**Kick-off: full-length left prosthetic arm**

People who have lost the whole left arm have asked our clinics for one limb, shoulder to fingertips, with a powered elbow, wrist and hand. It is a premium product, fitted to order, about 50 a year.

**Size and load**
- No longer than 860 mm, and under 3 kg.
- Carries 1.5 kg, lying in the palm or hooked in the fingers. With the arm held out level and loaded, the shoulder must not give way.
- Pinches with at least 20 N and takes a 66 mm drinks can.

**Motion**
- Elbow bends at least 110°, over its full travel in 1.5 s.
- Wrist bends at least 35° each way. The hand can turn on in one direction without limit.
- The hand closes in 1.5 s.
- The wearer positions the shoulder without anyone's help.

**Safety and use**
- Nothing drops when power fails or the stop button is pressed, yet a closed hand can be pulled open without power.
- Knocks on fingers and forearm must not break the drives.
- It can't run while charging. One charge lasts an eight-hour day.
- Used indoors and outdoors in dry weather.
- Status shows on the inner forearm. The arm connects by Wi-Fi and phone network, and senses objects near the palm.
- Gloss white, with no screw visible from the palm side.

**Interface**
The clinic's socket has a boss 38 mm across and 16 mm high, with four M5 screws on a 28 mm circle. Four electrode contacts come through its middle.

**Our shop**
We are a small prosthetics workshop with a machine shop. Fifty a year pays for no moulds, and our gear hobbing cuts only straight across a wheel's face.

The designer's answer:

**What the arm has to carry**

The main sizing case is the arm held out level with 1.5 kg in the palm, 340 mm from the elbow. The load gives 14.7 N × 0.34 m = 5.0 N m at the elbow. Forearm and hand add an estimated 2.4, so the elbow needs 7.4 N m. At the shoulder the empty arm makes about 7.5 N m. The load adds 14.7 N × 0.57 m = 8.4, which makes 15.9.

**A shoulder set by hand**

Powering the shoulder means two drives of 16 N m. The elbow's motor weighs 150 g and gives 10 N m, so two scaled-up motors take about 480 g. Only some 600 g lie between the arm's 2.4 kg and the limit, and gears, bearings and housings are still to come. I leave the shoulder unpowered.

Each of its two hinges turns between phenolic linings pressed by disc springs. For flexion, two faces × 2090 N × 14.5 mm × 0.3 friction gives 18.2 N m. For abduction, 2850 N at 10.6 mm gives 18.1. A load hooked in the fingers needs 15.9 + 0.8 = 16.7, which friction alone should bear in flexion. The abduction hinge lies 39 mm farther up: (14.7 + 23.5) N × 0.039 m adds about 1.5, and 18.2 is too much. Springs that slip at 11 N m would hold the empty arm, but at most 0.6 kg with it. Raising the empty arm takes (18.2 + 7.5) N m / 0.5 m = 51 N at the wrist.

That leaves only 8% to spare in flexion, so a 4 mm plunger also locks each hinge every 45°. If the flexion pin takes everything at its 10 mm radius, it sees 1670 N, or 133 MPa in shear. The plungers stay out when pulled and turned, so one hand can release a lock and then move the arm.

Below the shoulder the upper arm turns ±60° on two thin bearings. It locks every 30°, and a bronze collar drags with 8.5 N m. The bent forearm alone needs 2.4 N m, but 8.2 with a load hooked in the fingers, so eight disc springs in nested pairs draw the collar shut.

**An elbow that holds without current**

A planetary gearmotor driving the joint directly would need a brake and a far larger gearhead: the 22 mm head in the wrist is rated at 1.4 N m. A single-start worm solves both. The motor's 0.9 N m × 27 teeth × 41% efficiency gives 10 N m, and the 4.4° lead angle locks while friction stays above 0.08. The motor lies along the back of the upper arm, so it needs no room inside the 42 mm elbow ball.

A locked worm would take every fall on its teeth. The bronze wheel therefore sits on a tolerance ring that slips at 14 N m, about 42 N at the hand. A lug on the hub meets two dowels at 0 and 125°. The biceps needs room when the arm bends, so the shield panel over the joint pivots with the ball against a light spring.

**A wrist that turns without end**

Endless turning rules out finger motors in the forearm, since their tendons would wind up. All hand motors go beyond the joint, and only power and data cross it, through a nine-circuit slip ring. Three 2 A rings per pole carry the hand's limit of 5.96 A. A 300:1 gearmotor gives 1.4 N m. A spring brake holds it, and a coupling ring slips at 2.2 N m to spare the gearhead.

Wrist bending uses a second worm: 0.36 N m × 22 × 32% = 2.5 N m. Its motor has a 100:1 gearhead, since 64:1 would give 1.6 N m and a load hooked in the fingers needs about 2.3. The worm's wheel slips at 3.5 N m.

**Six motors in one hand**

One motor for all digits couldn't set the thumb apart from the fingers, and a can and a pinch need different thumb positions. Each finger gets a 12 mm motor, and the thumb gets two of 13 mm, one to swing and one to bend. A finger's worm gives 0.32 N m × 18 × 33% = 1.9 N m at peak. Crossed steel links bend the outer joints, which makes the pad's effective lever about 150 mm. Index and middle finger together pinch with 2 × 1.9 / 0.15 = 25 N.

A straight-hobbed wheel touches its worm at a point. These small teeth need a line, so every wheel is throated. Our hob can't cut that: the small wheels' gaps are milled, and the elbow's wheel is bought.

**Fingers that give way**

Each finger's hardened steel knuckle hangs on its gear sector by a sprung roller in a groove. It lets go at about 2.7 N m, above the motor's peak, and clicks back. This also lets a closed digit be pulled open by 40° without power.

At that moment the first link pulls with an estimated 718 N. Half of that on the 2.1 mm nylon flank beside it would be 359 / (2 × 2.1) = 85 MPa, more than PA12 bears. That flank is a 2 mm steel crank plate instead, bonded into the middle phalanx. The thumb's tip has no such plate yet: its nylon flank must be worked out for the 3.6 N m at which the thumb lets go.

**Skin and skeleton at fifty a year**

With no moulds, the shells and phalanges are sintered in PA12, filled and painted. Most shell walls are 2 mm. Printing allows their posts, wells and curved seams in one piece. Screws enter from behind.

Apart from the phalanges, the thumb base, the palm's skin and the shoulder's linings, loads run through metal. Housings, yokes and knuckle blocks are milled aluminium, mostly 7075-T6. The upper arm's spars and the forearm's side arms are laser-cut 2.5 mm sheet. Gears, knuckles and worms are steel or bronze. A printed guard over the elbow wheel and lips under the wrist seam keep fingers out.

**Power and leads**

Three 18650 cells give 11.1 V × 2.6 Ah = 28.9 Wh. The stop button cuts only the motor supply, so the position counts survive while worms and brake hold. Charging current passes the off contact of the power switch.

The elbow harness runs beside the ball to a free loop over the main board. Between its clips lie 188 mm, of which the bent elbow needs 155. The antennas lie 10 mm or more from the main board and the aluminium side arms. Three optical sensors look out through lenses in the palm.

**Building and opening it**

The shoulder comes first, then spars, elbow and battery cradle, then the ball, the forearm with wrist and hand, and the shells last. The hand's covers close only after the wrist leads are plugged in. For the battery, the shoulder's two covers and then the biceps panel come off. With the forearm shells off and the slip ring unplugged, two set screws release the whole hand with its spindle bearings.

**Against the brief**

- Length: met, 780 mm of 860 with the elbow straight.
- Mass: met by estimate, 2.4 kg of 3; to be weighed.
- Payload at the elbow: met, 7.4 N m in the palm and about 8.2 in the fingers, against 10.
- Payload at the wrist: met in the palm, about 1.5 N m against 2.5. To be tested for lifting a load hooked in the fingers with the hand level: that needs about 2.3 N m, which leaves under a tenth to spare. The worm holds it. The 100:1 gearhead bends the wrist at 60 × 64 / 100 = 38°/s.
- Payload at the fingers: met when four share it, 14.7 N × 0.17 m / 4 = 0.63 N m each against 0.7.
- Shoulder under load: met at the 45° locks. Between them missed in abduction, 18.1 N m against 18.2: those springs must press harder. Not shown for flexion, 18.2 against 16.7, or the collar, 8.5 against 8.2. Both margins are thin and hang on the friction, so the slip of all three must be tested. Wear eats them too: 0.035 mm off the flexion linings, or 0.02 mm at the collar's screw, leaves nothing to spare. The hinges' nuts and that screw must be tightened before then, and how soon that is has to be tested.
- Pinch: 25 N by calculation; to be tested.
- Can: met, the opposed thumb stands 75 mm clear for 66.
- Elbow: met, 125° in 125/110 = 1.1 s at rated speed, against 110° and 1.5 s.
- Wrist: met, ±40° against ±35°, and endless rotation.
- Hand closing: met, 90/75 = 1.2 s of 1.5 for the fingers, and 60/50 = 1.2 s for the thumb's bending. The thumb swings its full 90° while they close, in 90/78 = 1.2 s. The 100:1 gearhead that bends the thumb would take 90/50 = 1.8 s here, so the swing's motor has 64:1.
- Shoulder set without help: to be tested with wearers, whose other hand must push with about 51 N.
- Holding without power: to be tested. The digits' 6.9° lead angle locks only while friction stays above about 0.12. Greased steel can fall below that, but each worm's thrust also rubs on a plain face, at a radius of 1.7 mm or more against the thread's 3.3, so 0.12 × 3.3 / (3.3 + 1.7) = 0.08 is enough. The digits need a grease that stays above this, which the model's, with molybdenum disulphide, may not, and must not creep when shaken under load with the power off. Nor may elbow and wrist, whose worms need about 0.08 and 0.09.
- Pulling the hand open: missed. Each digit opens by 40°, less than its full travel, and the thumb's swing stays locked. The knuckles need a longer way past their sectors' teeth, and the swing a clutch of its own; the room for both has to be worked out. The model below has neither yet, and no arm may be released without them.
- Knocks: to be tested. Elbow, wrist and the bending digits have clutches that slip. The thumb's swing has none and relies on the wrist rotator slipping first.
- No running while charging: met, the charger connects only with the power switch off.
- Eight-hour day: to be tested. The electronics can take 0.25 A × 11.1 V × 8 h = 22 Wh, which leaves about 300 full-load elbow bends.
- Dry use: the shell seams are open, which dry weather allows; dust in the greased gears is to be tested.
- Display, radio and palm sensing: fitted; radio range to be tested.
- Finish: met, gloss white paint round a polished elbow ball. Hidden screws: met. At the elbow the screw heads on the axle's ends would show edge-on beside the shield, so a white cap is taped over each.
- Socket interface: met, a 38 mm flange with four M5 threads on a 28 mm circle and a four-pole socket in its middle.
- Cost: not costed.

Two more weak spots remain. A held fingertip has about 5 mm of play, so the pinch test must include small objects, and the steel worms run on steel sectors, whose life needs a test.

design.py (build123d, millimetres) builds the pieces and their assembly, and ends with product, the parts list, where each made piece names the folder of its shop programs. Its other words: bodies: what moves as one, the first standing still; joins: how the copies of a body hold; joints: a tree, each at 0 in the pose drawn; stops: copies that meet at the end of a range; loops: pins that close a linkage; couples: gears, screws, belts and cables; followers: pushed along until they touch; springs: their two ends; cables: drawn only; order: each copy with the way it comes from, and how far; show: about six seconds of the product at work; stands: false if it is held, hung or bolted down; mounted: what a wall, door or bench holds; yearly: how many are made in a year; spec: the ratings, loads, sizes and flows of such a product; drives: what moves each axis; tools: tool points with their payload. Part 1 of 5:

FILE: design.py
"""A full-length left prosthetic arm: friction shoulder, locking rotator, powered elbow, two-axis wrist, six-motor hand."""

import math
from bisect import bisect
from collections import defaultdict, namedtuple
from functools import cache
from itertools import accumulate

from build123d import *

# The arm's own frame: X toward the fingers, Y toward the thumb, Z out of the palm, origin on the elbow axis.

# ---- Axes
ELBOW_Y, ELBOW_BENT, CARRYING_ANGLE = 5, 12, 6
ELBOW_RANGE, SHOULDER_RANGE, ABDUCTION, ROTATION, WRIST_FLEXION, THUMB_SWING, FINGER_FLEXION, THUMB_FLEXION = 125, (-20, 90), 90, 60, 40, 90, 90, 60
SHOULDER_AT, ABDUCT_AT = (-231, -26.5, -9), (-270, -7)  # along the upper arm
WRIST_Z = -3.5  # the axis that the hand turns about
FLEX_X, FLEX_Z = 265, 3
SWING_FROM = (277, 7.5, 18)  # the thumb swings about a line along the hand, and stands 75 mm clear of the open fingers
KNUCKLE_CENTRE, KNUCKLE_ARC, KNUCKLE_Z, PALM_ARC = (253, 13), 117, 10, 124.3
THUMB_AT, THUMB_FAN, THUMB_RISE, THUMB_ROLL = (317, 54, 18), 33, 11, 30
POSE = Pos(0, 0, 80.3) * Rot(90, 0, 0)
ELBOW = Pos(0, ELBOW_Y, 0)
HOUSING = ELBOW * Rot(0, ELBOW_BENT, 0)
CARRY = Rot(0, 0, -CARRYING_ANGLE)
UPPER = HOUSING * CARRY
SOCKET = UPPER * Pos(SHOULDER_AT) * Rot(-90, 0, 0)
WRIST = Pos(0, 0, WRIST_Z)
FLEX = Pos(FLEX_X, 0, FLEX_Z)
SWING = Pos(SWING_FROM)
THUMB = Pos(THUMB_AT) * Rot(0, 0, THUMB_FAN) * Rot(0, -THUMB_RISE, 0) * Rot(THUMB_ROLL, 0, 0)

# ---- Skin. Rows: x, y from, y to, z from, z to, fullness (above, below)
WALL, GROOVE = 2, 1.6
CAP_ON_SIDE = Plane(origin=(0, 0, 0), x_dir=(1, 0, 0), z_dir=(0, 1, 0))  # the cap's rows: x, front, back, inner side, outer side
CAP = [(-301, -11, -6, -20, -15, (2.1, 2.2), -17), (-299.5, -14.5, -0.5, -23, -6, (2.1, 2.3), -16), (-296, -18, 6, -25, 5, (2.1, 2.4), -14), (-289, -22, 15, -26.5, 18, (2.1, 2.6), -12),
       (-275, -26, 27, -28, 34, (2.1, 2.8), -10), (-250, -29, 39, -28, 45, (2.1, 3), -7), (-220, -26, 45, -27, 47, (2.1, 3), -4), (-190, -19.5, 45, -23, 42, (2.1, 2.8), -1),
       (-175, -14, 43, -21, 38, (2.1, 2.7), 0), (-168, -12, 42, -20, 35.5, (2.1, 2.6), 0), (-165, -10, 40, -18, 33, (2.1, 2.6), 0), (-163.5, -7, 37, -15, 29.5, (2.1, 2.6), 0)]
NOSE = [(-196, 16.5), (-188, 20.5), (-178, 23.8), (-166, 26.5), (-150, 29), (-140, 30)]  # x, radius: it turns in the cap
BICEPS = [*[(x, -r, r, -r, r, 2, 0) for x, r in NOSE[:4]], (-145, -29, 29.5, -33, 28.5, 2.1, -3), (-120, -30.5, 31, -38, 28.5, 2.2, -6), (-95, -31, 31, -39, 27.5, 2.2, -8),
          (-68, -30, 30, -37, 25, (2.1, 2.2), -8), (-42, -27, 26.5, -33, 21, (1.9, 2), -8), (-13, -22, 21.5, -26, 17.4, (2.1, 2.3), -5)]
TRICEPS = [*BICEPS[:5], (-120, -30.5, 31, -42, 28.5, 2.2, -6), (-95, -31, 31, -44, 26, (2.2, 2.4), -8), (-68, -30.5, 30.5, -44, 20, (2.2, 2.7), -10),
           (-42, -30, 30, -44, 9, (2.4, 3), -13), (-18, -31.5, 31.5, -44, 3, (2.6, 3), -14), (0, -35, 35.5, -43, 1, (2.6, 2.7), -14), (48, -38, 38, -36, 0, 2.6, -14)]
FOREARM = [(-3, -30, 39.5, -41, 16, 2.3, -11), (10, -36, 43.5, -44, 19, 2.3, -12), (28, -41, 47.5, -46, 20, 2.3, -12), (55, -43.5, 48.5, -45, 21.5, 2.4, -12), (85, -41.5, 44, -40, 22, 2.5, -10),
           (125, -37, 36.5, -32, 19.5, 2.6, -8), (170, -32, 31.5, -26, 17.5, 2.7, -6), (210, -31, 30.5, -24, 17, 2.8, -4), (240, -32.5, 32, -23.5, 19.5, 3, -2)]
CUFF = [(200, -31, 30.5, -24.5, 17, 2.8, -4), *FOREARM[-2:], (258, -34.5, 35, -23, 21.5, 3.1, 0), (272, -37.5, 39.5, -22, 23, 3.2, 2), (281, -40, 43, -21.5, 24, 3.2, 3)]
PALM = [(268, -36.5, 38, -22, 23, 3.2, 2), (297, -45.5, 42, -20, 23.5, (4.5, 3.8), 4), (323, -52, 44, -17, 21.5, (5.5, 4.8), 4), (348, -56.5, 45, -15, 19, 6, 4),
        (358, -56, 45, -14.5, 18.3, 6, 4), (370, -54, 45, -14, 17.8, 6, 4), (380, -50, 42, -14, 17.5, 6, 4)]
THENAR = [(-68, -14, 6, -10, 27, (2.6, 3), 12), (-53, -17, 10.5, -18, 26, (2.8, 3.4), 6), (-38, -18, 12, -19.5, 24, (2.6, 3.5), 2), (-20, -18, 12.5, -19.5, 20, (2.5, 3.4), 0),
          (-5, -15.5, 12, -19.5, 14.5, (2.5, 4), -2), (6.5, -13, 11, -19, 11.5, (2.5, 4.5), -3)]
PARTING_Z, CAP_PARTING_Z, PALM_PARTING_Z = -8, -9, 5
BALL_R, BALL_ARC, BALL_HALF, BALL_WALL, BALL_OPEN, BALL_OPEN_HALF = 21, 36, 25.7, 1.5, (128, 325), 17.6
SHIELD = [(-30, 12), (-26, 25), (-20, 35.5), (-12, 44), (-4, 47.5), (4, 44.8), (12, 39.4), (20, 31.3), (27, 18.5), (30, 10)]  # y, radius about the elbow axis; fuller at its flanks, to let the biceps in
SHIELD_FROM, SHIELD_EDGE_R, SHIELD_UNDER = 13, 90, ((10, 3), (46, 15))
OLECRANON = [(-31, 14), (-27, 29), (-21, 40), (-13, 45), (0, 46.5), (13, 45), (21, 40), (27, 29), (31, 14)]  # the same behind the elbow
CUFF_CONE = [(215.5, 19), (216.5, 21.5), (220.5, 25.3), (228, 30), (236, 34.8)]  # x, radius: the cuff turns in the forearm
CUFF_END, CUFF_END_R, CUFF_END_Y = 275, 150, 3
CUFF_FRONT = [(212, 13.5), (222, 15.5), (240, 18.5), (256, 23), (271, 30.5), (280, 36)], [(212, -11), (245, -19.5), (280, -29)]
CUFF_BACK_HALF, PANEL, GLUE, CARRIER = 15, 1.6, 0.1, 1.2
HEEL_FRONT = [(-41, 7), (-37, 11.5), (-32, 17), (-24, 21), (-12, 22.8), (3, 23.2), (16, 22.6), (27, 20.6), (35, 16.3), (40, 10), (43, 6)]  # y, radius that the cuff sweeps in the palm
HEEL_BACK = [(-41, 7), (-37, 13), (-32, 20.5), (-24, 25), (-12, 27), (3, 27.3), (16, 26.8), (27, 24.6), (35, 19.5), (40, 11), (43, 6)]
PALM_EDGE = [(-16, 21), (-7, 17.6), (-1.8, 14.6), (0, 9), (0.1, 0), (-0.5, -6.5), (-4.5, -12.3), (-13, -16)]  # inside the knuckle arc, z
WINDOW_X, WINDOW_ENDS, WINDOW_MIDDLE, WINDOW_R, GLASS_Z, GLASS_T = (77, 193), 14, 17.5, 4.5, 17, 1.1
FRAME_RIM, FRAME_FROM, FRAME_TOP, FRAME_BOTTOM, LCD = 2.8, 70.5, (22.3, 17.6), 12.5, (106, 24, 2.8)
LENSES, LENS_D, RIM_D, RIM_H, SENSOR_D = [(307, 0, 23.2), (340, 17, 20), (334, -23, 20.7)], 11, 13.5, 2.1, 8

# ---- Digits: rows from each joint's axis
# Each finger is rolled about its length, away from the hand's middle, so that the fanned fingers close side by side into a fist
Digit = namedtuple("Digit", "name kind tip y fan roll curl lengths")
DIGITS = [Digit("index", "Finger", "Index", 32, 2.5, -6, 4, (35, 29.5)), Digit("middle", "Finger", "Long", 5.5, -3.5, -3, 7, (35, 29.5)), Digit("ring", "Finger", "Ring", -20, -13, 5, 7, (35, 29.5)),
          Digit("little", "Little", "Little", -43, -19.5, 8, 13, (30.5, 24)), Digit("thumb", "Thumb", "Thumb", None, None, None, 10, (37,))]
BASE_X, BODY_X, CHEEK_X, NECK_HALF, NECK_R, KNUCKLE_NECK_R, CROWN_FALL, PLAY = 9.3, 5.3, 5, 6, 7, 4.6, 1.3, 0.3
PROXIMAL = {"Finger": [(BASE_X, 11.3, 9.3), (20, 10.4, 9), (40, 10.3, 9)], "Little": [(10, 10.3, 8.8), (19, 9.4, 8.6), (35.5, 9.4, 8.6)], "Thumb": [(BASE_X, 12.6, 11.5), (24, 11, 10), (42, 10, 9)]}  # x, half width, half height
MIDDLE = {"Finger": [(BODY_X, 10, 8.8), (17, 10.3, 9), (34.5, 10.3, 9)], "Little": [(BODY_X, 9.2, 8.4), (15, 9.4, 8.6), (29, 9.4, 8.6)]}
DISTAL = {"Index": [(BODY_X, 10.2, -8.6, 8.6), (13, 11, -9, 9.3), (21, 11.4, -8.8, 9.7), (41, 11.2, -8.5, 9.4)], "Long": [(BODY_X, 10.4, -8.6, 8.6), (14, 11.4, -9, 9.4), (23, 11.8, -8.8, 9.9), (45, 11.5, -8.5, 9.6)],
          "Ring": [(BODY_X, 10.2, -8.6, 8.6), (12, 11, -9, 9.3), (18, 11.3, -8.8, 9.6), (37, 11.1, -8.5, 9.4)],
          "Little": [(BODY_X, 9.2, -8.2, 8.2), (11, 9.9, -8.4, 8.7), (17, 10.2, -8.2, 8.9), (36, 10, -8, 8.7)], "Thumb": [(BODY_X, 9.6, -8.6, 8.6), (16, 10.2, -7.6, 9.8), (28, 10.8, -7, 11.3), (50.5, 10.4, -7, 11)]}  # x, half width, back, pad
TIP_DOME, THUMB_TIP_BACK, SCOOP = 16, 11, ((10, 11.5), (11.3, 13))
PIN_D, RUNNING_D, LINK_T, LINK_Y, LINK_EYE, LINK_W = 2, 2.1, 1.5, 2.85, 2.1, 2.6
EYE_D, JOINT_D = 2.03, 2.07  # reamers for the links and the nylon joints: a held fingertip has 5 mm of play
THREADING = 9  # how far a phalanx rises, in its own length, as it goes over its link
ANCHOR, CRANKS = (3.7, -50), ((4.7, 70), (4.6, 78))  # radius, angle of the links' pins about their joints
# One flank of each middle phalanx's neck is a steel crank plate. It takes the first link's pull from the crank pin to the joint's pin, and its tail is bonded in the nylon
MIDDLE_PIN, CRANK_PLATE_T, TAIL_END, TAIL_W, TAIL_GAP = 2.5, 2, 16, 6, 0.15
FLANK_Y = LINK_Y + LINK_T / 2 + PLAY
# Each proximal phalanx is bonded on the shank of a hardened steel knuckle, which leans so far toward the finger's back
KNUCKLE_PIN, KNUCKLE_BORE, KNUCKLE_EYE, KNUCKLE_LEAN = 2.5, 2.6, (2.25, 2.53), 4  # eye: its radius and bore on the first links
STUB_X, LINK_ROOF, SHANK_D, SHANK_Y, SHANK_END, SHANK_GAP, SECTOR_Y, SECTOR_RIM = 12, 1.7, 10, -2.8, 22.5, 0.15, (-4, 1.7), 6.1
SIDE_PLAY = 0.05  # each side of a sector in its knuckle, and of the knuckle in its block: it keeps the sector's throat over the worm
CLEVIS_X, CLEVIS_Y = SECTOR_RIM + 0.1, (SECTOR_Y[0] - SIDE_PLAY, SECTOR_Y[1] + SIDE_PLAY)
# The knuckle hangs on its sector by a greased detent, all of hardened steel: disc springs in the shank press a roller into a 90 degree groove, with 265 N in a finger and 365 N in the thumb.
# A finger lets go at 2.7 N m (2.1 without any friction, 3.5 dry), the thumb at 3.6 N m (2.8, 4.7), and they click back in. So a closed digit can be pulled open by 40 degrees without power.
# A straight digit that is bent backward lays its knuckle on the anchor pin
ROLLER_X, ROLLER_L, ROLLER_SLOT, GROOVE_ROOT = 6.6, 4.8, (2.1, 8.4), 0.8  # slot: its width, its end
ROLLER_Y = (CLEVIS_Y[0], CLEVIS_Y[0] + ROLLER_L + 0.1)  # the slot is closed at both ends, so the roller can't walk into the link's way
DISC, DISCS, STACK_L, THRUST_T = (8, 3.2, 0.5, 0.7), {"Detent spring": 12, "Thumb detent spring": 13}, 7.1, 1  # DIN 2093: outside, bore, thickness, free height; how many in series; their fitted length
SPRING_BORE, PAD_BORE, PAD_TRAVEL = (8.2, 10), (5, 7.3), 0.3  # diameter, floor; the pad lands on the floor once the sector is out
STACK_X = SPRING_BORE[1] + PAD_TRAVEL + THRUST_T
SEAT_X = STACK_X + STACK_L + THRUST_T + PIN_D / 2

# ---- Worm gears: module, teeth, centre distance, face width, the worm's addendum in modules, and how far the wheel's flank stands back 1 mm from its middle
Gearing = namedtuple("Gearing", "module teeth centres face addendum crown")
ELBOW_GEAR, WRIST_GEAR, DIGIT_GEAR = Gearing(1.25, 27, 25, 12, 1, 0), Gearing(0.8, 22, 13.5, 6, 0.75, 0), Gearing(0.8, 18, 10.5, SECTOR_Y[1] - SECTOR_Y[0], 0.75, 0.003)
PRESSURE_ANGLE, BACKLASH, ROOT_LAND = 20, 0.03, 0.05  # backlash in modules, off each of worm and wheel; a gap's flat floor lies so far above the deepest sweep
# The worms are hardened and polished. Every wheel is throated: its gaps wrap round the worm, and meet it along a line. All run in grease with molybdenum disulphide.
# The wrist's wheel is bronze, and beds in. The sectors are hardened steel, for their detents and for knocks; each is crowned for its side play, and lapped with its own worm in its block.
# The small worms' threads are stubbed, so that their tips keep off the tightly curved feet of the teeth.
# The elbow's faster wheel is bronze too, and is bought. It takes 420 MPa at 10 N m.

# ---- Standard parts
PITCH = {1.6: 0.35, 2: 0.4, 2.5: 0.45, 3: 0.5, 4: 0.7, 5: 0.8, 6: 1, 8: 1.25}
CLEARANCE = {1.6: 1.8, 2: 2.4, 2.2: 2.5, 2.5: 2.9, 2.9: 3.3, 3: 3.4, 4: 4.5, 5: 5.5}
PILOT = {2.2: 1.7, 2.9: 2.3}
BEARINGS = {"6801": (12, 21, 5), "6803": (17, 26, 5), "608": (8, 22, 7), "696": (6, 15, 5), "684": (4, 9, 4)}
SINK = {2.4: 4.5}  # ISO 10642 M2
STOP_PIN = (3, 6)  # the dowels that end the ranges of elbow and wrist
M3_DEPTH, TIGHT, BONDED = 4.8, 0.015, 0.03  # thread for an M3x6 through a plate; a bearing's interference in aluminium; room for retaining compound
PRESSED = 0.01  # a dowel is so much over its size (m6), and its hole in metal is reamed so much under
PIN_SEAT = PIN_D - PRESSED
PLATE_T, SIDE_T, BEND_R, BEND_K = 2, 2.5, 6.5, 0.43  # side: the spars and the forearm's arms


# ---- Sculpted bodies
def outline_at(x, y0, y1, z0, z1, n, mid):
    """The outline across X at x: y0 to y1 wide at height mid, z0 to z1 high. n: 2 an ellipse, 6 nearly square."""
    y, half, edges = (y0 + y1) / 2, (y1 - y0) / 2, []
    for high, power in zip((z1 - mid, z0 - mid), n):
        turns = [k * math.pi / 400 for k in range(401)]
        rise = [abs(math.sin(t)) ** (2 / power) if 0 < k < 400 else 0 for k, t in enumerate(turns)]
        fine = [complex(y + half * math.copysign(abs(math.cos(t)) ** (2 / power), math.cos(t)), mid + high * r) for t, r in zip(turns, rise)]
        run = [0, *accumulate(abs(b - a) for a, b in zip(fine, fine[1:]))]
        spots = [(bisect(run, s := run[-1] * k / 12) - 1, s) for k in range(1, 12)]
        points = [fine[0], *(fine[i] + (fine[i + 1] - fine[i]) * ((s - run[i]) / (run[i + 1] - run[i])) for i, s in spots), fine[-1]]
        ways = [Vector(0, 0, way * high).normalized() * (run[-1] / 12) for way in (1, -1)]
        edges.append(Edge.make_spline([Vector(x, p.real, p.imag) for p in points], ways, parameters=list(range(13)), scale=False))
    return Wire(edges)


def domed(rows, depth, sweep=0.0):
    """The rows with their last end closed by a dome of that depth, its tip swept so far toward -Z."""
    x, y0, y1, z0, z1, n, mid = rows[-1]
    levels = [(f, mid - sweep * (1 - f * f)) for f in (0.97, 0.9, 0.8, 0.7, 0.6, 0.5, 0.4, 0.3, 0.2, 0.1)]
    return rows[:-1] + [(x - depth * (1 - math.sqrt(1 - f * f)), y0 * f, y1 * f, z + (z0 - mid) * f, z + (z1 - mid) * f, n, z) for f, z in levels]


def evened(rows, count):
    """Rows at even steps, on curves that pass through the given ones and never overshoot them."""
    flat = [(*r[:5], *(r[5] if isinstance(r[5], tuple) else (r[5], r[5])), r[6]) for r in rows]
    steps = [math.hypot(b[0] - a[0], max(abs(v - u) for u, v in zip(a[1:5], b[1:5]))) for a, b in zip(flat, flat[1:])]
    rates = [[(v - u) / h for u, v in zip(a, b)] for a, b, h in zip(flat, flat[1:], steps)]
    slopes = [rates[0], *([2 * p * q / (p + q) if p * q > 0 else 0 for p, q in zip(a, b)] for a, b in zip(rates, rates[1:])), rates[-1]]
    out = []
    for i in range(count):
        s, k = i * sum(steps) / (count - 1), 0
        while k < len(steps) - 1 and s > steps[k]:
            s, k = s - steps[k], k + 1
        t, h = s / steps[k], steps[k]
        r = [(1 + 2 * t) * (1 - t) ** 2 * a + t * (1 - t) ** 2 * h * p + t * t * (3 - 2 * t) * b + t * t * (t - 1) * h * q for a, b, p, q in zip(flat[k], flat[k + 1], slopes[k], slopes[k + 1])]
        out.append((*r[:5], (r[5], r[6]), r[7]))
    return out


def body(rows, wall=0.0, at=Plane.XY, count=14):
    """A smooth solid along X through rows. wall: what lies so far inside the skin (outside, if negative), run on past both ends."""
    rows = evened(rows, count)
    if wall:
        near = [(rows[max(k - 1, 0)], rows[min(k + 1, len(rows) - 1)]) for k in range(len(rows))]
        rows = [(r[0], *(r[i] + wall * math.hypot(1, (b[i] - a[i]) / (b[0] - a[0])) * (1 if i % 2 else -1) for i in range(1, 5)), *r[5:]) for r, (a, b) in zip(rows, near)]
        rows = [(rows[0][0] - 0.2, *rows[0][1:]), *rows[1:-1], (rows[-1][0] + 0.2, *rows[-1][1:])]
    return Solid.make_loft([at * outline_at(*r) for r in rows])


# ---- Plain features
CUT, KEEP = Mode.SUBTRACT, Mode.INTERSECT
X, Y, Z = Vector(1, 0, 0), Vector(0, 1, 0), Vector(0, 0, 1)
Z_TO_X, Z_TO_Y = Location(Plane.YZ), Rot(-90, 0, 0)
Bore = namedtuple("Bore", "at along d depth kind")  # kind: drill, blind, ream, sink (countersunk), tap, blind tap; d: the finished size


def polar(r, angle):
    return r * math.cos(math.radians(angle)), r * math.sin(math.radians(angle))


def side(y=0):
    """The X-Z plane at y; what is sketched on it extrudes toward -Y."""
    return Plane.XZ.offset(-y)


def block(x0, x1, y0, y1, z0, z1):
    return Solid.make_box(abs(x1 - x0), abs(y1 - y0), abs(z1 - z0), Plane((min(x0, x1), min(y0, y1), min(z0, z1))))


def rod(at, along, d, length):
    return Solid.make_cylinder(d / 2, length, Plane(at, z_dir=along))


def turned(profile):
    """A solid about Z from its half section, as (diameter, z) points."""
    return Solid.revolve(Face(Wire.make_polygon([(d / 2, 0, z) for d, z in profile])), 360, Axis.Z)


def tube(outside, bore, z0, z1):
    return turned([(bore, z0), (outside, z0), (outside, z1), (bore, z1)])


def stepped(z, *steps, lead=0.3, inside=False, parted=()):
    """The (diameter, z) outline of steps (diameter, up to z), with a lead-in at every open edge but those at parted."""
    way, out = (-2 if inside else 2) * lead, []
    for k, (d, to) in enumerate(steps):
        open_at = lambda j: not 0 <= j < len(steps) or (d - steps[j][0]) / way > 1.5
        out += [(d - way, z), (d, z + lead)] if open_at(k - 1) and z not in parted else [(d, z)]
        out += [(d, to - lead), (d - way, to)] if open_at(k + 1) and to not in parted else [(d, to)]
        z = to
    return out


def shaft(outside, inside=None):
    return turned([*outside, *(inside[::-1] if inside else [(0, outside[-1][1]), (0, outside[0][1])])])


def drill_depth(bore):
    """How deep the drill's full diameter goes."""
    return bore.depth + 2.5 * PITCH[bore.d] * (bore.kind == "blind tap") if "tap" in bore.kind else bore.depth


def bored(bores):
    """What the holes take away; a blind one ends in the drill's point."""
    out = []
    for b in bores:
        core, deep = (b.d - PITCH[b.d] if b.kind == "blind tap" else b.d), drill_depth(b)
        mouth = [(SINK[b.d], 0), (b.d, (SINK[b.d] - b.d) / 2)] if b.kind == "sink" else [(b.d, 0)]
        foot = [(core, b.depth), (core, deep)] if b.kind == "blind tap" else []
        out.append(Location(Plane(b.at, z_dir=b.along)) * turned([(0, 0), *mouth, (b.d, b.depth), *foot, (0, deep + 0.3 * core * b.kind.startswith("blind"))]))
    return out


def spun(points, about, grow=0.0, start=0, sweep=360):
    """A body about the X or Y axis under a smooth curve through (place along the axis, radius); about Y it may run from the angle start, +X toward +Z."""
    axis, out = (Axis.X, Y) if about == "x" else (Axis((0, 0, 0), -Y), Vector(polar(1, start)[0], 0, polar(1, start)[1]))
    along = X if about == "x" else Y
    curve = Edge.make_spline([along * a + out * r for a, r in points])
    if grow:
        normal = lambda t: (out * (curve % t).dot(along) - along * (curve % t).dot(out))
        curve = Edge.make_spline([curve @ (k / 12) + normal(k / 12) * grow for k in range(13)])
    a, b = curve @ 0, curve @ 1
    corners = [b, along * b.dot(along), along * a.dot(along), a]
    return Solid.revolve(Face(Wire([curve, *(Edge.make_line(p, q) for p, q in zip(corners, corners[1:]))])), sweep, axis)


def arc_slot(r, start, end, width):
    """The sketch of a round-ended slot about the origin."""
    with BuildSketch() as slot:
        SlotArc(Edge.make_circle(r, start_angle=start, end_angle=end), width)
    return slot.sketch


def rounded_polygon(points, r):
    with BuildSketch() as shape:
        Polygon(*points, align=None)
        fillet(shape.vertices(), r)
    return shape.sketch


def largest(part):
    return max(part.solids(), key=lambda solid: solid.bounding_box(optimal=False).diagonal)


def screw_post(at, d, seat, head, reach, way=-1):
    """A post from at toward the back, and its holes: clearance for a screw of size d through seat, then room for its head."""
    x, y, z = at
    return rod(at, Z * way, head + 2.4, reach), [rod((x, y, z - way), Z * way, CLEARANCE[d], seat + 2), rod((x, y, z + way * seat), Z * way, head, reach + 20)]


# ---- Worm gears
def wheel_r(g):
    return g.module * g.teeth / 2


def worm_r(g):
    return g.centres - wheel_r(g)


def lead_angle(g):
    return math.degrees(math.atan(g.module / (2 * worm_r(g))))


def worm_groove(g):
    """Root radius, tip radius, and the groove's width at its root."""
    m = g.module
    return worm_r(g) - 1.25 * m, worm_r(g) + g.addendum * m, m * (math.pi / 2 + BACKLASH - 2.5 * math.tan(math.radians(PRESSURE_ANGLE)))


def threaded(blank, g, z0, z1):
    """The blank with a right-hand worm thread from z0 to z1; a tooth stands on +Y at z = 0."""
    lead, (root, tip, foot) = math.pi * g.module, worm_groove(g)
    mouth = foot + 2 * (tip + 0.1 - root) * math.tan(math.radians(PRESSURE_ANGLE))
    section = Face(Wire.make_polygon([(root, 0, -foot / 2), (tip + 0.1, 0, -mouth / 2), (tip + 0.1, 0, mouth / 2), (root, 0, foot / 2)]))
    groove = Solid.sweep(section, Edge.make_helix(lead, lead, worm_r(g)), is_frenet=True)
    for k in range(math.floor(z0 / lead - 0.6), math.ceil(z1 / lead + 0.25)):
        blank = blank.cut(Pos(0, 0, (k + 0.25) * lead) * groove)
    return blank


def wheel_tip(g):
    return wheel_r(g) + g.module


def throat_r(g):
    """A wheel's gaps are swept out to so far from the worm's axis."""
    return worm_groove(g)[1] + 0.25 * g.module


def gap_floor(g, z):
    return g.centres - math.sqrt(throat_r(g) ** 2 - z * z) + ROOT_LAND


def gap_flank(g, s, z, way):
    """Where the gap on -Y ends on the circle of radius s, in the plane at z: as far as the worm's thread sweeps."""
    m, reach, angles = g.module, math.sqrt(s * s - (gap_floor(g, z) - ROOT_LAND) ** 2), []
    for x in (reach * k / 100 for k in range(-100, 101)):
        y = g.centres - math.sqrt(s * s - x * x)
        half = m * (math.pi / 2 + BACKLASH) / 2 - (math.hypot(y, z) - worm_r(g)) * math.tan(math.radians(PRESSURE_ANGLE)) + g.crown * z * z
        angles.append(math.asin(x / s) - (x - half - way * m / 2 * math.atan2(z, y)) / wheel_r(g))
    return Vector(*polar(s, way * math.degrees(max(angles)) - 90), z)


def gap_span(g, rim, span):
    """The span of z, or as much of it as the gaps take before they run out of the rim."""
    out = math.sqrt(throat_r(g) ** 2 - (g.centres + ROOT_LAND - rim) ** 2)
    return max(span[0], -out), min(span[1], out)


def throated(g, rim, span=None, gaps=None):
    """A worm wheel about Z, over the span of z or else centred, with gaps at these angles or else all round; at z = 0 a gap lies on -Y."""
    span = span or (-g.face / 2, g.face / 2)
    start, end = (math.asin((z + math.copysign(0.15, z)) / throat_r(g)) for z in gap_span(g, rim, span))

    def gap(z):
        floor = gap_floor(g, z)
        radii = [floor + max(rim + 0.1 - floor, 0.1) * (k / 10) ** 1.5 for k in range(11)]
        left, right = (Edge.make_spline([gap_flank(g, s, z, way) for s in radii], parameters=list(range(11))) for way in (-1, 1))
        return Wire([left, Edge.make_line(left @ 1, right @ 1), right, Edge.make_line(right @ 0, left @ 0)])

    cutter = Solid.make_loft([gap(throat_r(g) * math.sin(start + (end - start) * k / 10)) for k in range(11)])
    with BuildPart() as wheel:
        add(rod((0, 0, span[0]), Z, 2 * rim, span[1] - span[0]))
        if rim > wheel_tip(g):
            Torus(g.centres, worm_r(g) - g.module, mode=CUT)
        add([Rot(0, 0, angle + 90) * cutter for angle in gaps or gap_angles(g)], mode=CUT)
    return wheel.part


def gap_angles(g, span=None):
    """The angles of a wheel's gaps, from end to end of the span or else all round."""
    pitch = 360 / g.teeth
    start, end = span or (-90, 270 - pitch)
    return [start + k * pitch for k in range(round((end - start) / pitch) + 1)]


# ---- Bent plates: the plan is a run of (x, y) corners of the face that seats; the flat lies in (length along it, z)
def bends_of(plan, t, way):
    """Each bend as (start in the flat, allowance, angle, point and heading where it starts); the metal lies to the left of the run if way is 1."""
    out, s, at = [], 0, Vector(*plan[0])
    for a, b, c in zip(plan, plan[1:], plan[2:]):
        u, v = (Vector(*b) - Vector(*a)).normalized(), (Vector(*c) - Vector(*b)).normalized()
        angle = math.degrees(math.atan2(u.cross(v).Z, u.dot(v)))
        cut = (BEND_R + t * (angle * way > 0)) * math.tan(math.radians(abs(angle)) / 2)
        s += (Vector(*b) - at).length - cut
        out.append((s, math.radians(abs(angle)) * (BEND_R + BEND_K * t), angle, Vector(*b) - u * cut, u))
        s, at = s + out[-1][1], Vector(*b) + v * cut
    return out


def legs_of(plan, t, way):
    """Each straight leg as (from, to in the flat, the plane that the flat lies in there)."""
    legs, s, at, u = [], 0, Vector(*plan[0]), (Vector(*plan[1]) - Vector(*plan[0])).normalized()
    for start, allowance, angle, point, _ in bends_of(plan, t, way) + [(1000, 0, 0, at, u)]:
        legs.append((s if legs else -1000, start, Plane(at - u * s, u, u.cross(Z))))
        centre = point + Z.cross(u) * math.copysign(BEND_R + t * (angle * way > 0), angle)
        s, at, u = start + allowance, centre + (point - centre).rotate(Axis.Z, angle), u.rotate(Axis.Z, angle)
    return legs


def along_flat(plan, t, way, point):
    """Where a point of the last leg lies in the flat."""
    return legs_of(plan, t, way)[-1][2].to_local_coords(Vector(*point)).X


def folded(flat, plan, t, way):
    with BuildPart() as plate:
        for s0, s1, plane in legs_of(plan, t, way):
            extrude(plane * (flat & Face(Wire.make_polygon([(s0, -99), (s1, -99), (s1, 99), (s0, 99)]))), t, dir=plane.z_dir * -way)
        for start, allowance, angle, point, u in bends_of(plan, t, way):
            span = (flat & Face(Wire.make_polygon([(start, -99), (start + allowance, -99), (start + allowance, 99), (start, 99)]))).bounding_box()
            across, centre = Z.cross(u) * way * t, point + Z.cross(u) * math.copysign(BEND_R + t * (angle * way > 0), angle)
            section = Face(Wire.make_polygon([point + Z * span.min.Y, point + across + Z * span.min.Y, point + across + Z * span.max.Y, point + Z * span.max.Y]))
            revolve(section, Axis(centre, Z * math.copysign(1, angle)), abs(angle))
    return plate.part


# ---- Shoulder: two friction hinges under the cap, each with a lock
# The flange bolts to a boss on the wearer's socket, 38 across and 16 high, which keeps the socket clear of the cap's swing.
FLANGE_D, FLANGE_T, SOCKET_PCD, JOURNAL_D, JOURNAL_FLATS, STUD_D, STUD_PITCH, STUD_END, LEAD_BORE = 38, 7, 28, 20, 17, 10, 1, 31.5, 4
LINING_T, HUB_D, HUB_T, PRESSURE_T = 1.5, 36, 10, 4
FLEXION_SPRING, ABDUCTION_SPRING, NESTED = (28, 10.2, 1.5, 1.81), (23, 8.2, 1, 1.33), 3  # DIN 2093: outside, bore, thickness, fitted height
# The springs press with 2.1 and 2.85 kN, and each hinge slips at 18 N m: the arm stays where it is put with a load hooked in its fingers (16.7 N m held level), and 51 N at the wrist raises it empty.
# For a load at reach, a plunger locks each hinge every 45 degrees. All three plungers stay out when pulled and turned, so one hand sets the arm.
LOCK_D, LOCK_TRAVEL, LOCK_BITE, LOCK_THREAD, SHOULDER_STEP = 4, 4, 3, 6, 45
FLEXION_SEAT, ABDUCTION_LOCK = 17.3, (11.3, -35)  # the plunger's seat on the hub; its radius and angle about the abduction hinge
LOCK_WELL, LOCK_WELL_R = [(-295, -25.5), (-253, -25.5), (-239, -32), (-206, -32)], 9  # the finger well in the cap's back: its floor as x, z, and how far its wall stands from the knobs' line
RELIEF, CONNECTOR = 1.6, (7, 9)  # behind the stud's thread; the socket for the electrodes
HUB_Z = FLANGE_T + LINING_T
PRESSURE_Z = HUB_Z + HUB_T + LINING_T
JOURNAL_END, FLATS_FROM = PRESSURE_Z + PRESSURE_T - 1.3, PRESSURE_Z - LINING_T  # the linings may wear by 1.3 together
FLEXION_STOP, ABDUCTION_STOP, STOP_TURN = (14, 4), (10, 5), -90  # radius, dowel; the flange is turned so that its dowel lies opposite the plunger
TONGUE_D, TONGUE_T, HINGE_D, HEAD_T = 30, 11, 8, 4
TONGUE_AT = (ABDUCT_AT[0] - SHOULDER_AT[0], SHOULDER_AT[2], ABDUCT_AT[1] - SHOULDER_AT[1])
HEAD_Z = TONGUE_T / 2 + LINING_T
TANG_X, TANG_BOLTS, CAP_SCREWS = (-211, -197.5), [(-204, 8.3), (-204, -8.3)], [(-242, 19), (-218, 18)]
HEAD_OUTLINE = [(-262, -7), (-254, 0), (-243, 11), (-222, 11), (-211, -2), (-211, -13.5), (-197.5, -13.5), (-197.5, 13.5), (-214, 28), (-250, 28), (-279, 4)]
FLANGE_PROFILE = stepped(0, (FLANGE_D, FLANGE_T), (JOURNAL_D - 0.05, JOURNAL_END), (STUD_D - 1.6, JOURNAL_END + RELIEF), (STUD_D, STUD_END), lead=0.5)
FLANGE_BORES = [*[Bore((*polar(SOCKET_PCD / 2, 45 + 90 * k), 0), Z, 5, FLANGE_T, "tap") for k in range(4)], Bore((FLEXION_STOP[0], 0, 0), Z, FLEXION_STOP[1] - PRESSED, FLANGE_T, "ream")]
PRESSURE_BORES = [Bore((FLEXION_STOP[0], 0, PRESSURE_T), -Z, FLEXION_STOP[1] + 0.3, PRESSURE_T, "drill")]
LOCK_Z, LOCK_AT = HUB_Z + HUB_T / 2, tuple(a + b for a, b in zip(ABDUCT_AT, polar(*ABDUCTION_LOCK)))
FLANGE_LOCKS = [Bore((*polar(JOURNAL_D / 2, a), LOCK_Z), (*polar(-1, a), 0), LOCK_D + 0.1, LOCK_BITE + 0.5, "blind") for a in range(90, 91 + SHOULDER_RANGE[1], SHOULDER_STEP)]
TONGUE_LOCKS = [polar(ABDUCTION_LOCK[0], ABDUCTION_LOCK[1] + a) for a in range(0, ABDUCTION + 1, SHOULDER_STEP)]
YOKE_BORES = [Bore((0, 0, HUB_Z + HUB_T), -Z, JOURNAL_D, HUB_T, "ream"), Bore(Vector(TONGUE_AT) - Y * TONGUE_T / 2, Y, HINGE_D + 0.1, TONGUE_T, "ream"),
              *[Bore(Vector(TONGUE_AT) + Vector(x, -TONGUE_T / 2, z), Y, LOCK_D + 0.1, TONGUE_T, "ream") for x, z in TONGUE_LOCKS],
              Bore((0, FLEXION_SEAT, LOCK_Z), -Y, LOCK_THREAD, FLEXION_SEAT - JOURNAL_D / 2 + 0.5, "tap")]
HEAD_BORES = [Bore((*ABDUCT_AT, HEAD_T), -Z, HINGE_D + 0.1, HEAD_T, "ream"), Bore((ABDUCT_AT[0], ABDUCT_AT[1] + ABDUCTION_STOP[0], HEAD_T), -Z, ABDUCTION_STOP[1] + BONDED, HEAD_T, "ream"),
              *[Bore((*p, HEAD_T), -Z, CLEARANCE[5], HEAD_T, "drill") for p in TANG_BOLTS], Bore((*LOCK_AT, HEAD_T), -Z, LOCK_THREAD, HEAD_T, "tap")]


def make_socket_flange():
    with BuildPart() as flange:
        add(shaft(FLANGE_PROFILE, [(LEAD_BORE, 0), (LEAD_BORE, STUD_END)]))
        add(rod((0, 0, 0), Z, *CONNECTOR), mode=CUT)
        add([block(-12, 12, way * JOURNAL_FLATS / 2, way * 12, FLATS_FROM, JOURNAL_END + 1) for way in (1, -1)], mode=CUT)
        add(bored(FLANGE_BORES + FLANGE_LOCKS), mode=CUT)  # four M5 on PCD 28 for the wearer's socket
    return flange.part


def make_shoulder_yoke(holes=True):
    x, y, z = TONGUE_AT
    with BuildPart() as yoke:
        with BuildSketch(Plane.XY.offset(HUB_Z)):
            Circle(HUB_D / 2)
            with Locations((x / 2, y)):
                Rectangle(-x, TONGUE_T)
            fillet([v for v in vertices() if abs(math.hypot(v.X, v.Y) - HUB_D / 2) < 0.01 and v.X < 0], 3.2)
            add(arc_slot(FLEXION_STOP[0], *[STOP_TURN + end for end in SHOULDER_RANGE], FLEXION_STOP[1] + 0.1), mode=CUT)
            Polygon(*corners(-HUB_D, HUB_D, FLEXION_SEAT, HUB_D), align=None, mode=CUT)
        extrude(amount=HUB_T)
        with BuildSketch(side(y + TONGUE_T / 2)):
            with Locations((x, z)):
                Circle(TONGUE_D / 2)
        extrude(amount=TONGUE_T)
        split(bisect_by=Plane.XY.offset(HUB_Z))
        extrude(side(y + TONGUE_T / 2) * Pos(x, z) * arc_slot(ABDUCTION_STOP[0], 90, 90 + ABDUCTION, ABDUCTION_STOP[1] + 0.1), TONGUE_T, dir=-Y, mode=CUT)
        if holes:
            add(bored(YOKE_BORES), mode=CUT)
    return yoke.part


def lining(outside, bore, stop, locks=()):
    with BuildPart() as washer:
        with BuildSketch():
            Circle(outside / 2)
            Circle(bore / 2 + 0.2, mode=CUT)
            with Locations((stop[0], 0)):
                Circle(stop[1] / 2 + 0.2, mode=CUT)
            for r, angle in locks:
                with Locations(polar(r, angle - 90)):
                    Circle(LOCK_D / 2 + 0.3, mode=CUT)
        extrude(amount=LINING_T)
    return washer.part


def make_flexion_lining():
    return lining(HUB_D, JOURNAL_D, FLEXION_STOP)


def make_abduction_lining():
    return lining(TONGUE_D, HINGE_D, ABDUCTION_STOP, [ABDUCTION_LOCK])


def make_pressure_plate():
    with BuildPart() as plate:
        with BuildSketch():
            Circle(HUB_D / 2)
            with BuildSketch(mode=CUT):
                Circle(JOURNAL_D / 2 + 0.15)
                Rectangle(HUB_D, JOURNAL_FLATS + 0.25, mode=KEEP)
        extrude(amount=PRESSURE_T)
        add(bored(PRESSURE_BORES), mode=CUT)
    return plate.part


def make_humeral_plate():
    with BuildPart() as plate:
        with BuildSketch():
            add(rounded_polygon(HEAD_OUTLINE, 3))
            with Locations(ABDUCT_AT):
                Circle(TONGUE_D / 2)
            with Locations(LOCK_AT):
                Circle(LOCK_THREAD)
            with Locations(*CAP_SCREWS):
                Circle(CLEARANCE[3] / 2, mode=CUT)
        extrude(amount=HEAD_T)
        add(bored(HEAD_BORES), mode=CUT)
    return plate.part


@cache
def cap_skin():
    return body(CAP, at=CAP_ON_SIDE, count=34)


@cache
def cap_shell():
    """Hollow, with a socket for the upper arm and a keyhole toward the wearer."""
    x, y, z = SHOULDER_AT
    with BuildPart() as cap:
        add(cap_skin())
        add(body([(CAP[2][0] + 1.5, *CAP[2][1:]), *CAP[3:-2]], WALL, CAP_ON_SIDE), mode=CUT)
        add(spun(NOSE, "x", 0.7), mode=CUT)
        with BuildSketch(side(y + 16)):
            with Locations((x, z)):
                Circle(FLANGE_D / 2 + 1)
            Polygon((x, z - FLANGE_D / 2 - 1), (x, z + FLANGE_D / 2 + 1), (ABDUCT_AT[0] - 12, 6.5), (ABDUCT_AT[0] - 12, -7), (ABDUCT_AT[0], -21), align=None)
        extrude(amount=30, mode=CUT)
    return largest(cap.part)


def make_shoulder_cap():
    top = HEAD_Z + HEAD_T
    with BuildPart() as cap:
        add(cap_shell())
        split(bisect_by=Plane.XY.offset(CAP_PARTING_Z))
        add(rod((*ABDUCT_AT, top), Z, 13, 13.4), mode=CUT)  # room over the hinge's nut
        with BuildSketch():  # it drops over the upper arm's widest line
            Polygon(*[(x, -r - 0.4) for x, r in NOSE], *[(x, r + 0.4) for x, r in NOSE[::-1]], align=None)
        extrude(amount=-20, mode=CUT)
        for x, y in CAP_SCREWS:
            add(rod((x, y, top), Z, 9, 30) & body(CAP[3:-2], WALL / 2, CAP_ON_SIDE))
            add(rod((x, y, top), Z, 4, 6), mode=CUT)
    return largest(cap.part)


def lock_well(wall=0.0):
    """Room for finger and thumb before and behind both locks' knobs, whose heads stand 8 mm or more off its floor."""
    (x0, _), *_, (x1, _) = LOCK_WELL
    with BuildPart() as well:
        with BuildSketch(side(0)):
            Polygon(*[(x + wall * (x == x1), z + wall) for x, z in LOCK_WELL], (x1 + wall, -60), (x0, -60), align=None)
        extrude(amount=40)
        with BuildSketch():
            add(rounded_polygon(corners(x0, x1 + wall, -50, LOCK_AT[1] + LOCK_WELL_R + wall), LOCK_WELL_R + wall))
        extrude(amount=-60, mode=KEEP)
    return well.part

def make_cap_back():
    with BuildPart() as cap:
        add(cap_shell())
        split(bisect_by=Plane.XY.offset(CAP_PARTING_Z), keep=Keep.BOTTOM)
        add(lock_well(1.6) & body(CAP[2:-2], WALL / 2, CAP_ON_SIDE, 24))
        add(lock_well(), mode=CUT)
        for x, y in CAP_SCREWS:
            post, holes = screw_post((x, y, -HEAD_Z - HEAD_T), 3, 4, 6.2, 40)
            add(post & body(CAP[3:-2], WALL / 2, CAP_ON_SIDE))
            add(holes, mode=CUT)
        with BuildSketch(Plane.XY.offset(CAP_PARTING_Z - 8)):  # ways for the locks' knobs
            with Locations(LOCK_AT):
                Circle(KNOB[0] / 2 + 0.6)
            with Locations(ABDUCT_AT):
                add(arc_slot(math.hypot(TONGUE_AT[0], TONGUE_AT[2] - LOCK_Z), -45, -9, KNOB[0] + 4))
        extrude(amount=-30, mode=CUT)
    return largest(cap.part)


# ---- Upper-arm rotator: a spindle in two 6803 bearings, with a friction collar, locked every 30 degrees
THIN_D, THIN_OD, THIN_W = BEARINGS["6803"]
THIN_SHOULDER, CLIP_GROOVE, CLIP_T = 19.5, (16.2, 1.1), 1  # DIN 471, 17 mm
ROTATOR_X, RING_L, SPINDLE_BORE, ROTATOR_NECK, ROTATOR_EXIT = (-166, -134), 18, 7, 22, 24
RING_X = ROTATOR_X[0] + THIN_W
CLIP_X = RING_X + RING_L + THIN_W
LOCK_X, LOCK_STEP, STOP_X, STOP_D, STOP_SLOT = -149, 30, -156, 4, 4.6
# The collar drags with 8.5 N m, so the bent forearm (8.2 N m with a load hooked in the fingers) neither falls nor bears on the pin while the lock is out.
# It is bronze, greased, on the hard-anodised spindle. Four nested pairs of disc springs in series draw it shut with 715 N; they are pressed in by 0.6, and once wear takes 0.02 of that the margin is gone, so the screw must be tightened before then.
COLLAR_D, COLLAR_W, COLLAR_BORE, COLLAR_SLIT, COLLAR_LUG = 27, 8, ROTATOR_NECK + 0.05, 2.4, (16.8, 4.5, 20)  # lug: its screw's height, its half width, its top
COLLAR_X, COLLAR_SPRING, COLLAR_PAIRS = ROTATOR_X[0] - PLATE_T - COLLAR_W / 2, (*DISC[:3], 0.55), 4
STOP_FLOOR = THIN_OD / 2 * math.cos(math.radians(ROTATION) + math.asin(STOP_D / THIN_OD)) - 0.03
SPAR_Y, ROTATOR_TOP, ROTATOR_BOTTOM = 19.5, 16, -20
ROTATOR_SECTION = [(SPAR_Y, -12), (SPAR_Y, 12), (14, ROTATOR_TOP), (-14, ROTATOR_TOP), (-SPAR_Y, 12), (-SPAR_Y, -12), (-12, ROTATOR_BOTTOM), (12, ROTATOR_BOTTOM)]
COVER_SCREWS = [(y, z) for y in (12.5, -12.5) for z in (11.5, -12.5)]
SPAR_TOP_SCREWS, SHELL_TOP_SCREW = [(x, z) for x in (-150, -139) for z in (8, -8)], (-137.5, 8, ROTATOR_BOTTOM)
ROTATOR_PROFILE = stepped(TANG_X[0], (TONGUE_D, TANG_X[1]), (ROTATOR_NECK, ROTATOR_X[0] - 0.5), (THIN_SHOULDER, ROTATOR_X[0]), (THIN_D, CLIP_X + 2.5))
ROTATOR_SPINDLE_BORES = [*[Bore((y, HEAD_Z, x), -Y, CLEARANCE[5], 2 * HEAD_Z, "drill") for x, y in TANG_BOLTS], Bore((0, THIN_D / 2, STOP_X), -Y, STOP_D - PRESSED, (THIN_D - SPINDLE_BORE) / 2 + 1, "ream")]
COLLAR_BORES = [*[Bore((COLLAR_X + COLLAR_W / 2, *p), -X, CLEARANCE[2.5], COLLAR_W, "drill") for p in COVER_SCREWS[1::2]],
                *[Bore((COLLAR_X, way * COLLAR_LUG[1], COLLAR_LUG[0]), -Y * way, d, COLLAR_LUG[1] - COLLAR_SLIT / 2, kind) for way, d, kind in ((1, CLEARANCE[3], "drill"), (-1, 3, "tap"))]]
RING_D = THIN_OD - 0.6
RING_PROFILE = stepped(0, (THIN_SHOULDER, 0.6), (RING_D, RING_L - 0.6), (THIN_SHOULDER, RING_L), lead=0.2), stepped(0, (THIN_D + 0.03, RING_L), inside=True)
RING_BORES = [Bore((0, RING_D / 2, STOP_X - RING_X), -Y, STOP_D - PRESSED, 5, "ream"),
              *[Bore((*polar(RING_D / 2, a - 90), LOCK_X - RING_X), (*polar(1, a + 90), 0), LOCK_D + 0.1, 5, "ream") for a in range(-ROTATION, ROTATION + 1, LOCK_STEP)]]
ROTATOR_BORES = [*[Bore((ROTATOR_X[0], y, z), X, 2.5, 5, "blind tap") for y, z in COVER_SCREWS], *[Bore((x, way * SPAR_Y, z), -Y * way, 3, M3_DEPTH, "blind tap") for x, z in SPAR_TOP_SCREWS for way in (1, -1)],
                 Bore(SHELL_TOP_SCREW, Z, 3, 5, "blind tap"), Bore((LOCK_X, 0, ROTATOR_BOTTOM), Z, LOCK_THREAD, -ROTATOR_BOTTOM - 12, "tap")]


def clip_groove(z, way=1):
    d, width = CLIP_GROOVE
    return tube(THIN_D + 1, d, *sorted((z, z + way * width)))


def make_rotator_spindle():
    with BuildPart() as spindle:
        add(shaft(ROTATOR_PROFILE, stepped(TANG_X[0], (SPINDLE_BORE, ROTATOR_PROFILE[-1][1]), inside=True)))
        add(clip_groove(CLIP_X), mode=CUT)
        add([block(-20, 20, way * HEAD_Z, way * 20, TANG_X[0] - 1, TANG_X[1] + 0.3) for way in (1, -1)], mode=CUT)
        add(bored(ROTATOR_SPINDLE_BORES), mode=CUT)
    return spindle.part


def make_lock_ring():
    with BuildPart() as ring:
        add(shaft(*RING_PROFILE))
        add(bored(RING_BORES), mode=CUT)
    return ring.part


def make_rotator_housing(holes=True):
    x0, x1 = ROTATOR_X
    with BuildPart() as housing:
        extrude(Plane.YZ.offset(x0) * rounded_polygon(ROTATOR_SECTION, 2), x1 - x0, dir=X)
        add(Z_TO_X * shaft([(THIN_OD + 0.6, x0), (THIN_OD, x0 + 0.3), (THIN_OD, CLIP_X), (ROTATOR_EXIT, CLIP_X), (ROTATOR_EXIT, x1)]), mode=CUT)
        add(block(STOP_X - STOP_SLOT / 2, STOP_X + STOP_SLOT / 2, -30, 30, STOP_FLOOR, 30), mode=CUT)
        if holes:
            add(bored(ROTATOR_BORES), mode=CUT)
    return housing.part


def make_friction_collar(holes=True):
    _, half, top = COLLAR_LUG
    with BuildPart() as collar:
        with BuildSketch(Plane.YZ.offset(COLLAR_X - COLLAR_W / 2)) as outline:
            Circle(COLLAR_D / 2)
            for foot in COVER_SCREWS[1::2]:
                SlotCenterPoint((foot[0] / 2, foot[1] / 2), foot, 6.4)
            Polygon(*corners(-half, half, 0, top), align=None)
            fillet([v for v in outline.sketch_local.vertices() if abs(math.hypot(v.X, v.Y) - COLLAR_D / 2) < 0.01 and abs(v.Y) > 1 and v.Y < 0], 2.1)
            Circle(COLLAR_BORE / 2, mode=CUT)
            Polygon(*corners(-COLLAR_SLIT / 2, COLLAR_SLIT / 2, 0, 2 * top), align=None, mode=CUT)
        extrude(amount=COLLAR_W)
        if holes:
            add(bored(COLLAR_BORES), mode=CUT)
    return collar.part


def make_rotator_cover():
    with BuildPart() as cover:
        with BuildSketch():
            add(rounded_polygon(ROTATOR_SECTION, 2))
            Circle(ROTATOR_NECK / 2 + 0.5, mode=CUT)
            with Locations(*COVER_SCREWS):
                Circle(CLEARANCE[2.5] / 2, mode=CUT)
        extrude(amount=PLATE_T)
    return cover.part


# ---- Elbow: a self-locking worm gear inside the ball
# The wheel sits on its hub by a tolerance ring that slips at 14 N m: 42 N at the hand moves the forearm without power. A lug on the hub ends the range on two dowels.
AXLE_D, AXLE_OD, AXLE_W = BEARINGS["6801"]
AXLE_SEAT, CASE_HALF, CASE_BOSS_R, CASE_TOP, CASE_BACK = AXLE_OD - TIGHT, 13.5, 14, -2, -36
SLOT_HALF, WORM_Z = CASE_HALF - AXLE_W, -ELBOW_GEAR.centres
CASE_BOTTOM, CASE_FRONT = WORM_Z - CASE_HALF, 17.5
GUARD_R, GUARD_SPAN, GUARD_SCREWS = (BALL_R + 0.6, BALL_R + 2.2), (-37, 13), [(10, -30), (-10, -30)]
CASE_OUTLINE = [(CASE_BACK, CASE_BOTTOM), (10, CASE_BOTTOM), (CASE_FRONT, -34.5), (CASE_FRONT, -15.5), (8, CASE_TOP - 3), (-8, CASE_TOP), (CASE_BACK, CASE_TOP)]
WHEEL_SLOTS, ELBOW_RIM = [((-22, 30), -16), ((-22, 10.5), -19)], 18.5  # from and to along X, floor; the wheel's radius beside its throat
SLOT_R, NOSE_X, THRUST_X, WORM_ROOM, ELBOW_THREAD = 5.2, 11, CASE_BACK + BEARINGS["608"][2], 20, 8.5
WORM_BORE = [(BEARINGS["608"][1] - TIGHT, THRUST_X), (WORM_ROOM, NOSE_X), (BEARINGS["696"][1] - TIGHT, NOSE_X + BEARINGS["696"][2]), (11, 18)]  # diameter, up to x
MOTOR_D, MOTOR_PILOT, MOTOR_PCD, MOTOR_SHAFT, MOTOR_FLAT, MOTOR_PLATE_T, ELBOW_MOTOR_L = 22, 13, 19, 4, 3.5, 4, 68
PLATE_SCREWS, MOTOR_SCREWS = [(y, z) for y in (10.3, -10.3) for z in (10.3, -10.3)], [polar(MOTOR_PCD / 2, a) for a in (0, 90, 180, 270)]
SPAR_LOW_SCREWS, SHELL_LOW_SCREWS = [(-31, -7), (-24, -34), (-8, -34)], [(-16, y, CASE_BOTTOM) for y in (9.5, -9.5)]
ELBOW_RING, HUB_COLLAR, LUG_R, LUG_T, ELBOW_STOP_R, ELBOW_STOPS = (22, 24), 26, 17.8, 2.2, 16.3, (-50, 200)  # the ring's bore and outside; the dowels' radius and angles
LUG_SPAN = [a + way * math.degrees(math.asin(STOP_PIN[0] / 2 / ELBOW_STOP_R)) - back for a, way, back in zip(ELBOW_STOPS, (1, -1), (0, ELBOW_RANGE))]
CASE_BORES = [*[Bore((x, -CASE_HALF, z), Y, STOP_PIN[0] - PRESSED, AXLE_W, "ream") for x, z in (polar(ELBOW_STOP_R, a) for a in ELBOW_STOPS)],
              *[Bore((CASE_BACK, y, WORM_Z + z), X, 3, 5, "blind tap") for y, z in PLATE_SCREWS], *[Bore((x, way * CASE_HALF, z), -Y * way, 3, M3_DEPTH, "blind tap") for x, z in SPAR_LOW_SCREWS for way in (1, -1)],
              *[Bore(p, Z, 3, M3_DEPTH, "blind tap") for p in SHELL_LOW_SCREWS], *[Bore((CASE_FRONT, *p), -X, 2.5, M3_DEPTH, "blind tap") for p in GUARD_SCREWS]]
# A circlip behind the 608 lets it take the thrust both ways, and the nose floats in the 696. The motor plate is counterbored for the clip's lugs, which sweep 14 across.
WORM_TAIL, TAIL_GROOVE, TAIL_CLIP, CLIP_ROOM = CASE_BACK - 1.7, (7.6, 0.9), (10.6, 0.8, 3.2), (15, 1.5)  # DIN 471, 8 mm: outside, thickness, height of the lugs
ELBOW_WORM_PROFILE = stepped(WORM_TAIL, (BEARINGS["608"][0], THRUST_X), (11, -ELBOW_THREAD), (2 * worm_groove(ELBOW_GEAR)[1], ELBOW_THREAD), (8, NOSE_X - 0.4), (BEARINGS["696"][0], NOSE_X + 5))
COUPLING_DEPTH, CHIP_ROOM = 7.9, 2.6
ARM_Y, SQUARE, KEY = 26, 9, (4, 14, 2.5)  # DIN 6885 key: width, length, depth in the shaft
HUB_KEYWAY = AXLE_D / 2 + 1.8
ELBOW_HUB_PROFILE = (stepped(-SLOT_HALF, (14.6, 0.5 - SLOT_HALF), (ELBOW_RING[0], ELBOW_GEAR.face / 2), (2 * LUG_R, ELBOW_GEAR.face / 2 + LUG_T), (14.6, SLOT_HALF), lead=0.15, parted=(SLOT_HALF,)),
                     stepped(-SLOT_HALF, (AXLE_D + 0.02, SLOT_HALF), inside=True, lead=0.2))
AXLE_END = ARM_Y + SIDE_T - 0.1
COIL_D, COIL_WIRE, COIL_Y, COIL_LEG = 15.6, 0.8, (-17.2, -21.8), 46.5  # the shield's torsion spring; its outer leg lies opposite the middle of the ball's opening
COIL_BEND, COIL_TURNS, COIL_PRELOAD = 1.2, 4, 40
WASHER, SHIELD_TRAVEL = (12, 4.3, 1), 72
AXLE_CAP = (8.2, 2.4, 3.2)  # the room for the screw's head, its depth, and the cap's height
AXLE_BORES = [*[Bore((0, 0, way * AXLE_END), -Z * way, 4, 7, "blind tap") for way in (1, -1)], Bore((0, -AXLE_D / 2, COIL_Y[0] - COIL_WIRE / 2), Y, 1, 3, "blind")]
BALL_HUB, BALL_BORE = 2.7, AXLE_D + 0.1
BALL_BORES = [Bore((*polar(COIL_D / 2, 0), BALL_HALF), -Z, 1, BALL_HUB, "drill")]
MOTOR_PLATE_BORES = [Bore((*p, MOTOR_PLATE_T), -Z, CLEARANCE[d], MOTOR_PLATE_T, kind) for places, d, kind in ((MOTOR_SCREWS, 2, "sink"), (PLATE_SCREWS, 3, "drill")) for p in places]


def d_section(d, flat):
    """A round with one flat, toward +X."""
    with BuildSketch() as section:
        Circle(d / 2)
        with Locations((flat - d / 2, 0)):
            Rectangle(d, d, align=(Align.MIN, Align.CENTER), mode=CUT)
    return section.sketch


def make_elbow_housing(holes=True):
    with BuildPart() as case:
        with BuildSketch(side(CASE_HALF)):
            Polygon(*CASE_OUTLINE, align=None)
            Circle(CASE_BOSS_R)
            fillet([v for v in vertices() if abs(math.hypot(v.X, v.Y) - CASE_BOSS_R) < 0.01 and v.Y < -1], 3.2)
            Circle(AXLE_SEAT / 2, mode=CUT)
        extrude(amount=2 * CASE_HALF)
        for (x0, x1), floor in WHEEL_SLOTS:
            with BuildSketch(Plane.XY.offset(floor)):
                with Locations(((x0 + x1) / 2, 0)):
                    RectangleRounded(x1 - x0, 2 * SLOT_HALF, SLOT_R)
            extrude(amount=40, mode=CUT)
        if holes:
            add([rod((CASE_BACK, 0, WORM_Z), X, d, x - CASE_BACK) for d, x in WORM_BORE], mode=CUT)
            add(bored(CASE_BORES), mode=CUT)
    return case.part


def make_elbow_worm():
    with BuildPart() as worm:
        add(threaded(shaft(ELBOW_WORM_PROFILE) - tube(9, TAIL_GROOVE[0], CASE_BACK - TAIL_GROOVE[1], CASE_BACK), ELBOW_GEAR, -ELBOW_THREAD, ELBOW_THREAD), clean=False)
        extrude(Plane.XY.offset(WORM_TAIL) * d_section(MOTOR_SHAFT + 0.04, MOTOR_FLAT + 0.04), COUPLING_DEPTH, dir=Z, mode=CUT, clean=False)
        add(bored([Bore((0, 0, WORM_TAIL), Z, 3, COUPLING_DEPTH + CHIP_ROOM, "blind")]), mode=CUT, clean=False)
    return worm.part


def make_elbow_hub():
    start, end = LUG_SPAN
    with BuildPart() as hub:
        add(shaft(*ELBOW_HUB_PROFILE))
        with BuildSketch(Plane.XY.offset(ELBOW_GEAR.face / 2)):
            Polygon((0, 0), *[polar(2 * LUG_R, end + k * (360 + start - end) / 4) for k in range(5)], align=None)
            Circle(HUB_COLLAR / 2, mode=CUT)
            fillet([v for v in vertices() if abs(math.hypot(v.X, v.Y) - HUB_COLLAR / 2) < 0.01], 1.6)
        extrude(amount=LUG_T, mode=CUT)
        add(block(0, HUB_KEYWAY, -KEY[0] / 2, KEY[0] / 2, -SLOT_HALF, SLOT_HALF), mode=CUT)
    return hub.part


def make_elbow_axle(holes=True):
    with BuildPart() as axle:
        add(shaft(stepped(-AXLE_END, (AXLE_D, AXLE_END))))
        for way in (1, -1):
            with BuildSketch(Plane.XY.offset(way * ARM_Y)):
                Circle(AXLE_D)
                Rectangle(SQUARE - 0.04, SQUARE - 0.04, mode=CUT)
            extrude(amount=way * SIDE_T, mode=CUT)
        with BuildSketch(Plane.YZ.offset(AXLE_D / 2 - KEY[2])):
            SlotOverall(KEY[1], KEY[0] - 0.03, rotation=90)  # P9
        extrude(amount=KEY[0], mode=CUT)
        if holes:
            add(bored(AXLE_BORES), mode=CUT)
    return axle.part


def make_elbow_axle_cap():
    """Taped on the washer at each end of the axle, it hides the screw's head."""
    d, deep, high = AXLE_CAP
    with BuildPart() as cap:
        add(shaft(stepped(0, (WASHER[0], high), lead=0.5, parted=(0,))))
        add(rod((0, 0, 0), Z, d, deep), mode=CUT)
    return cap.part
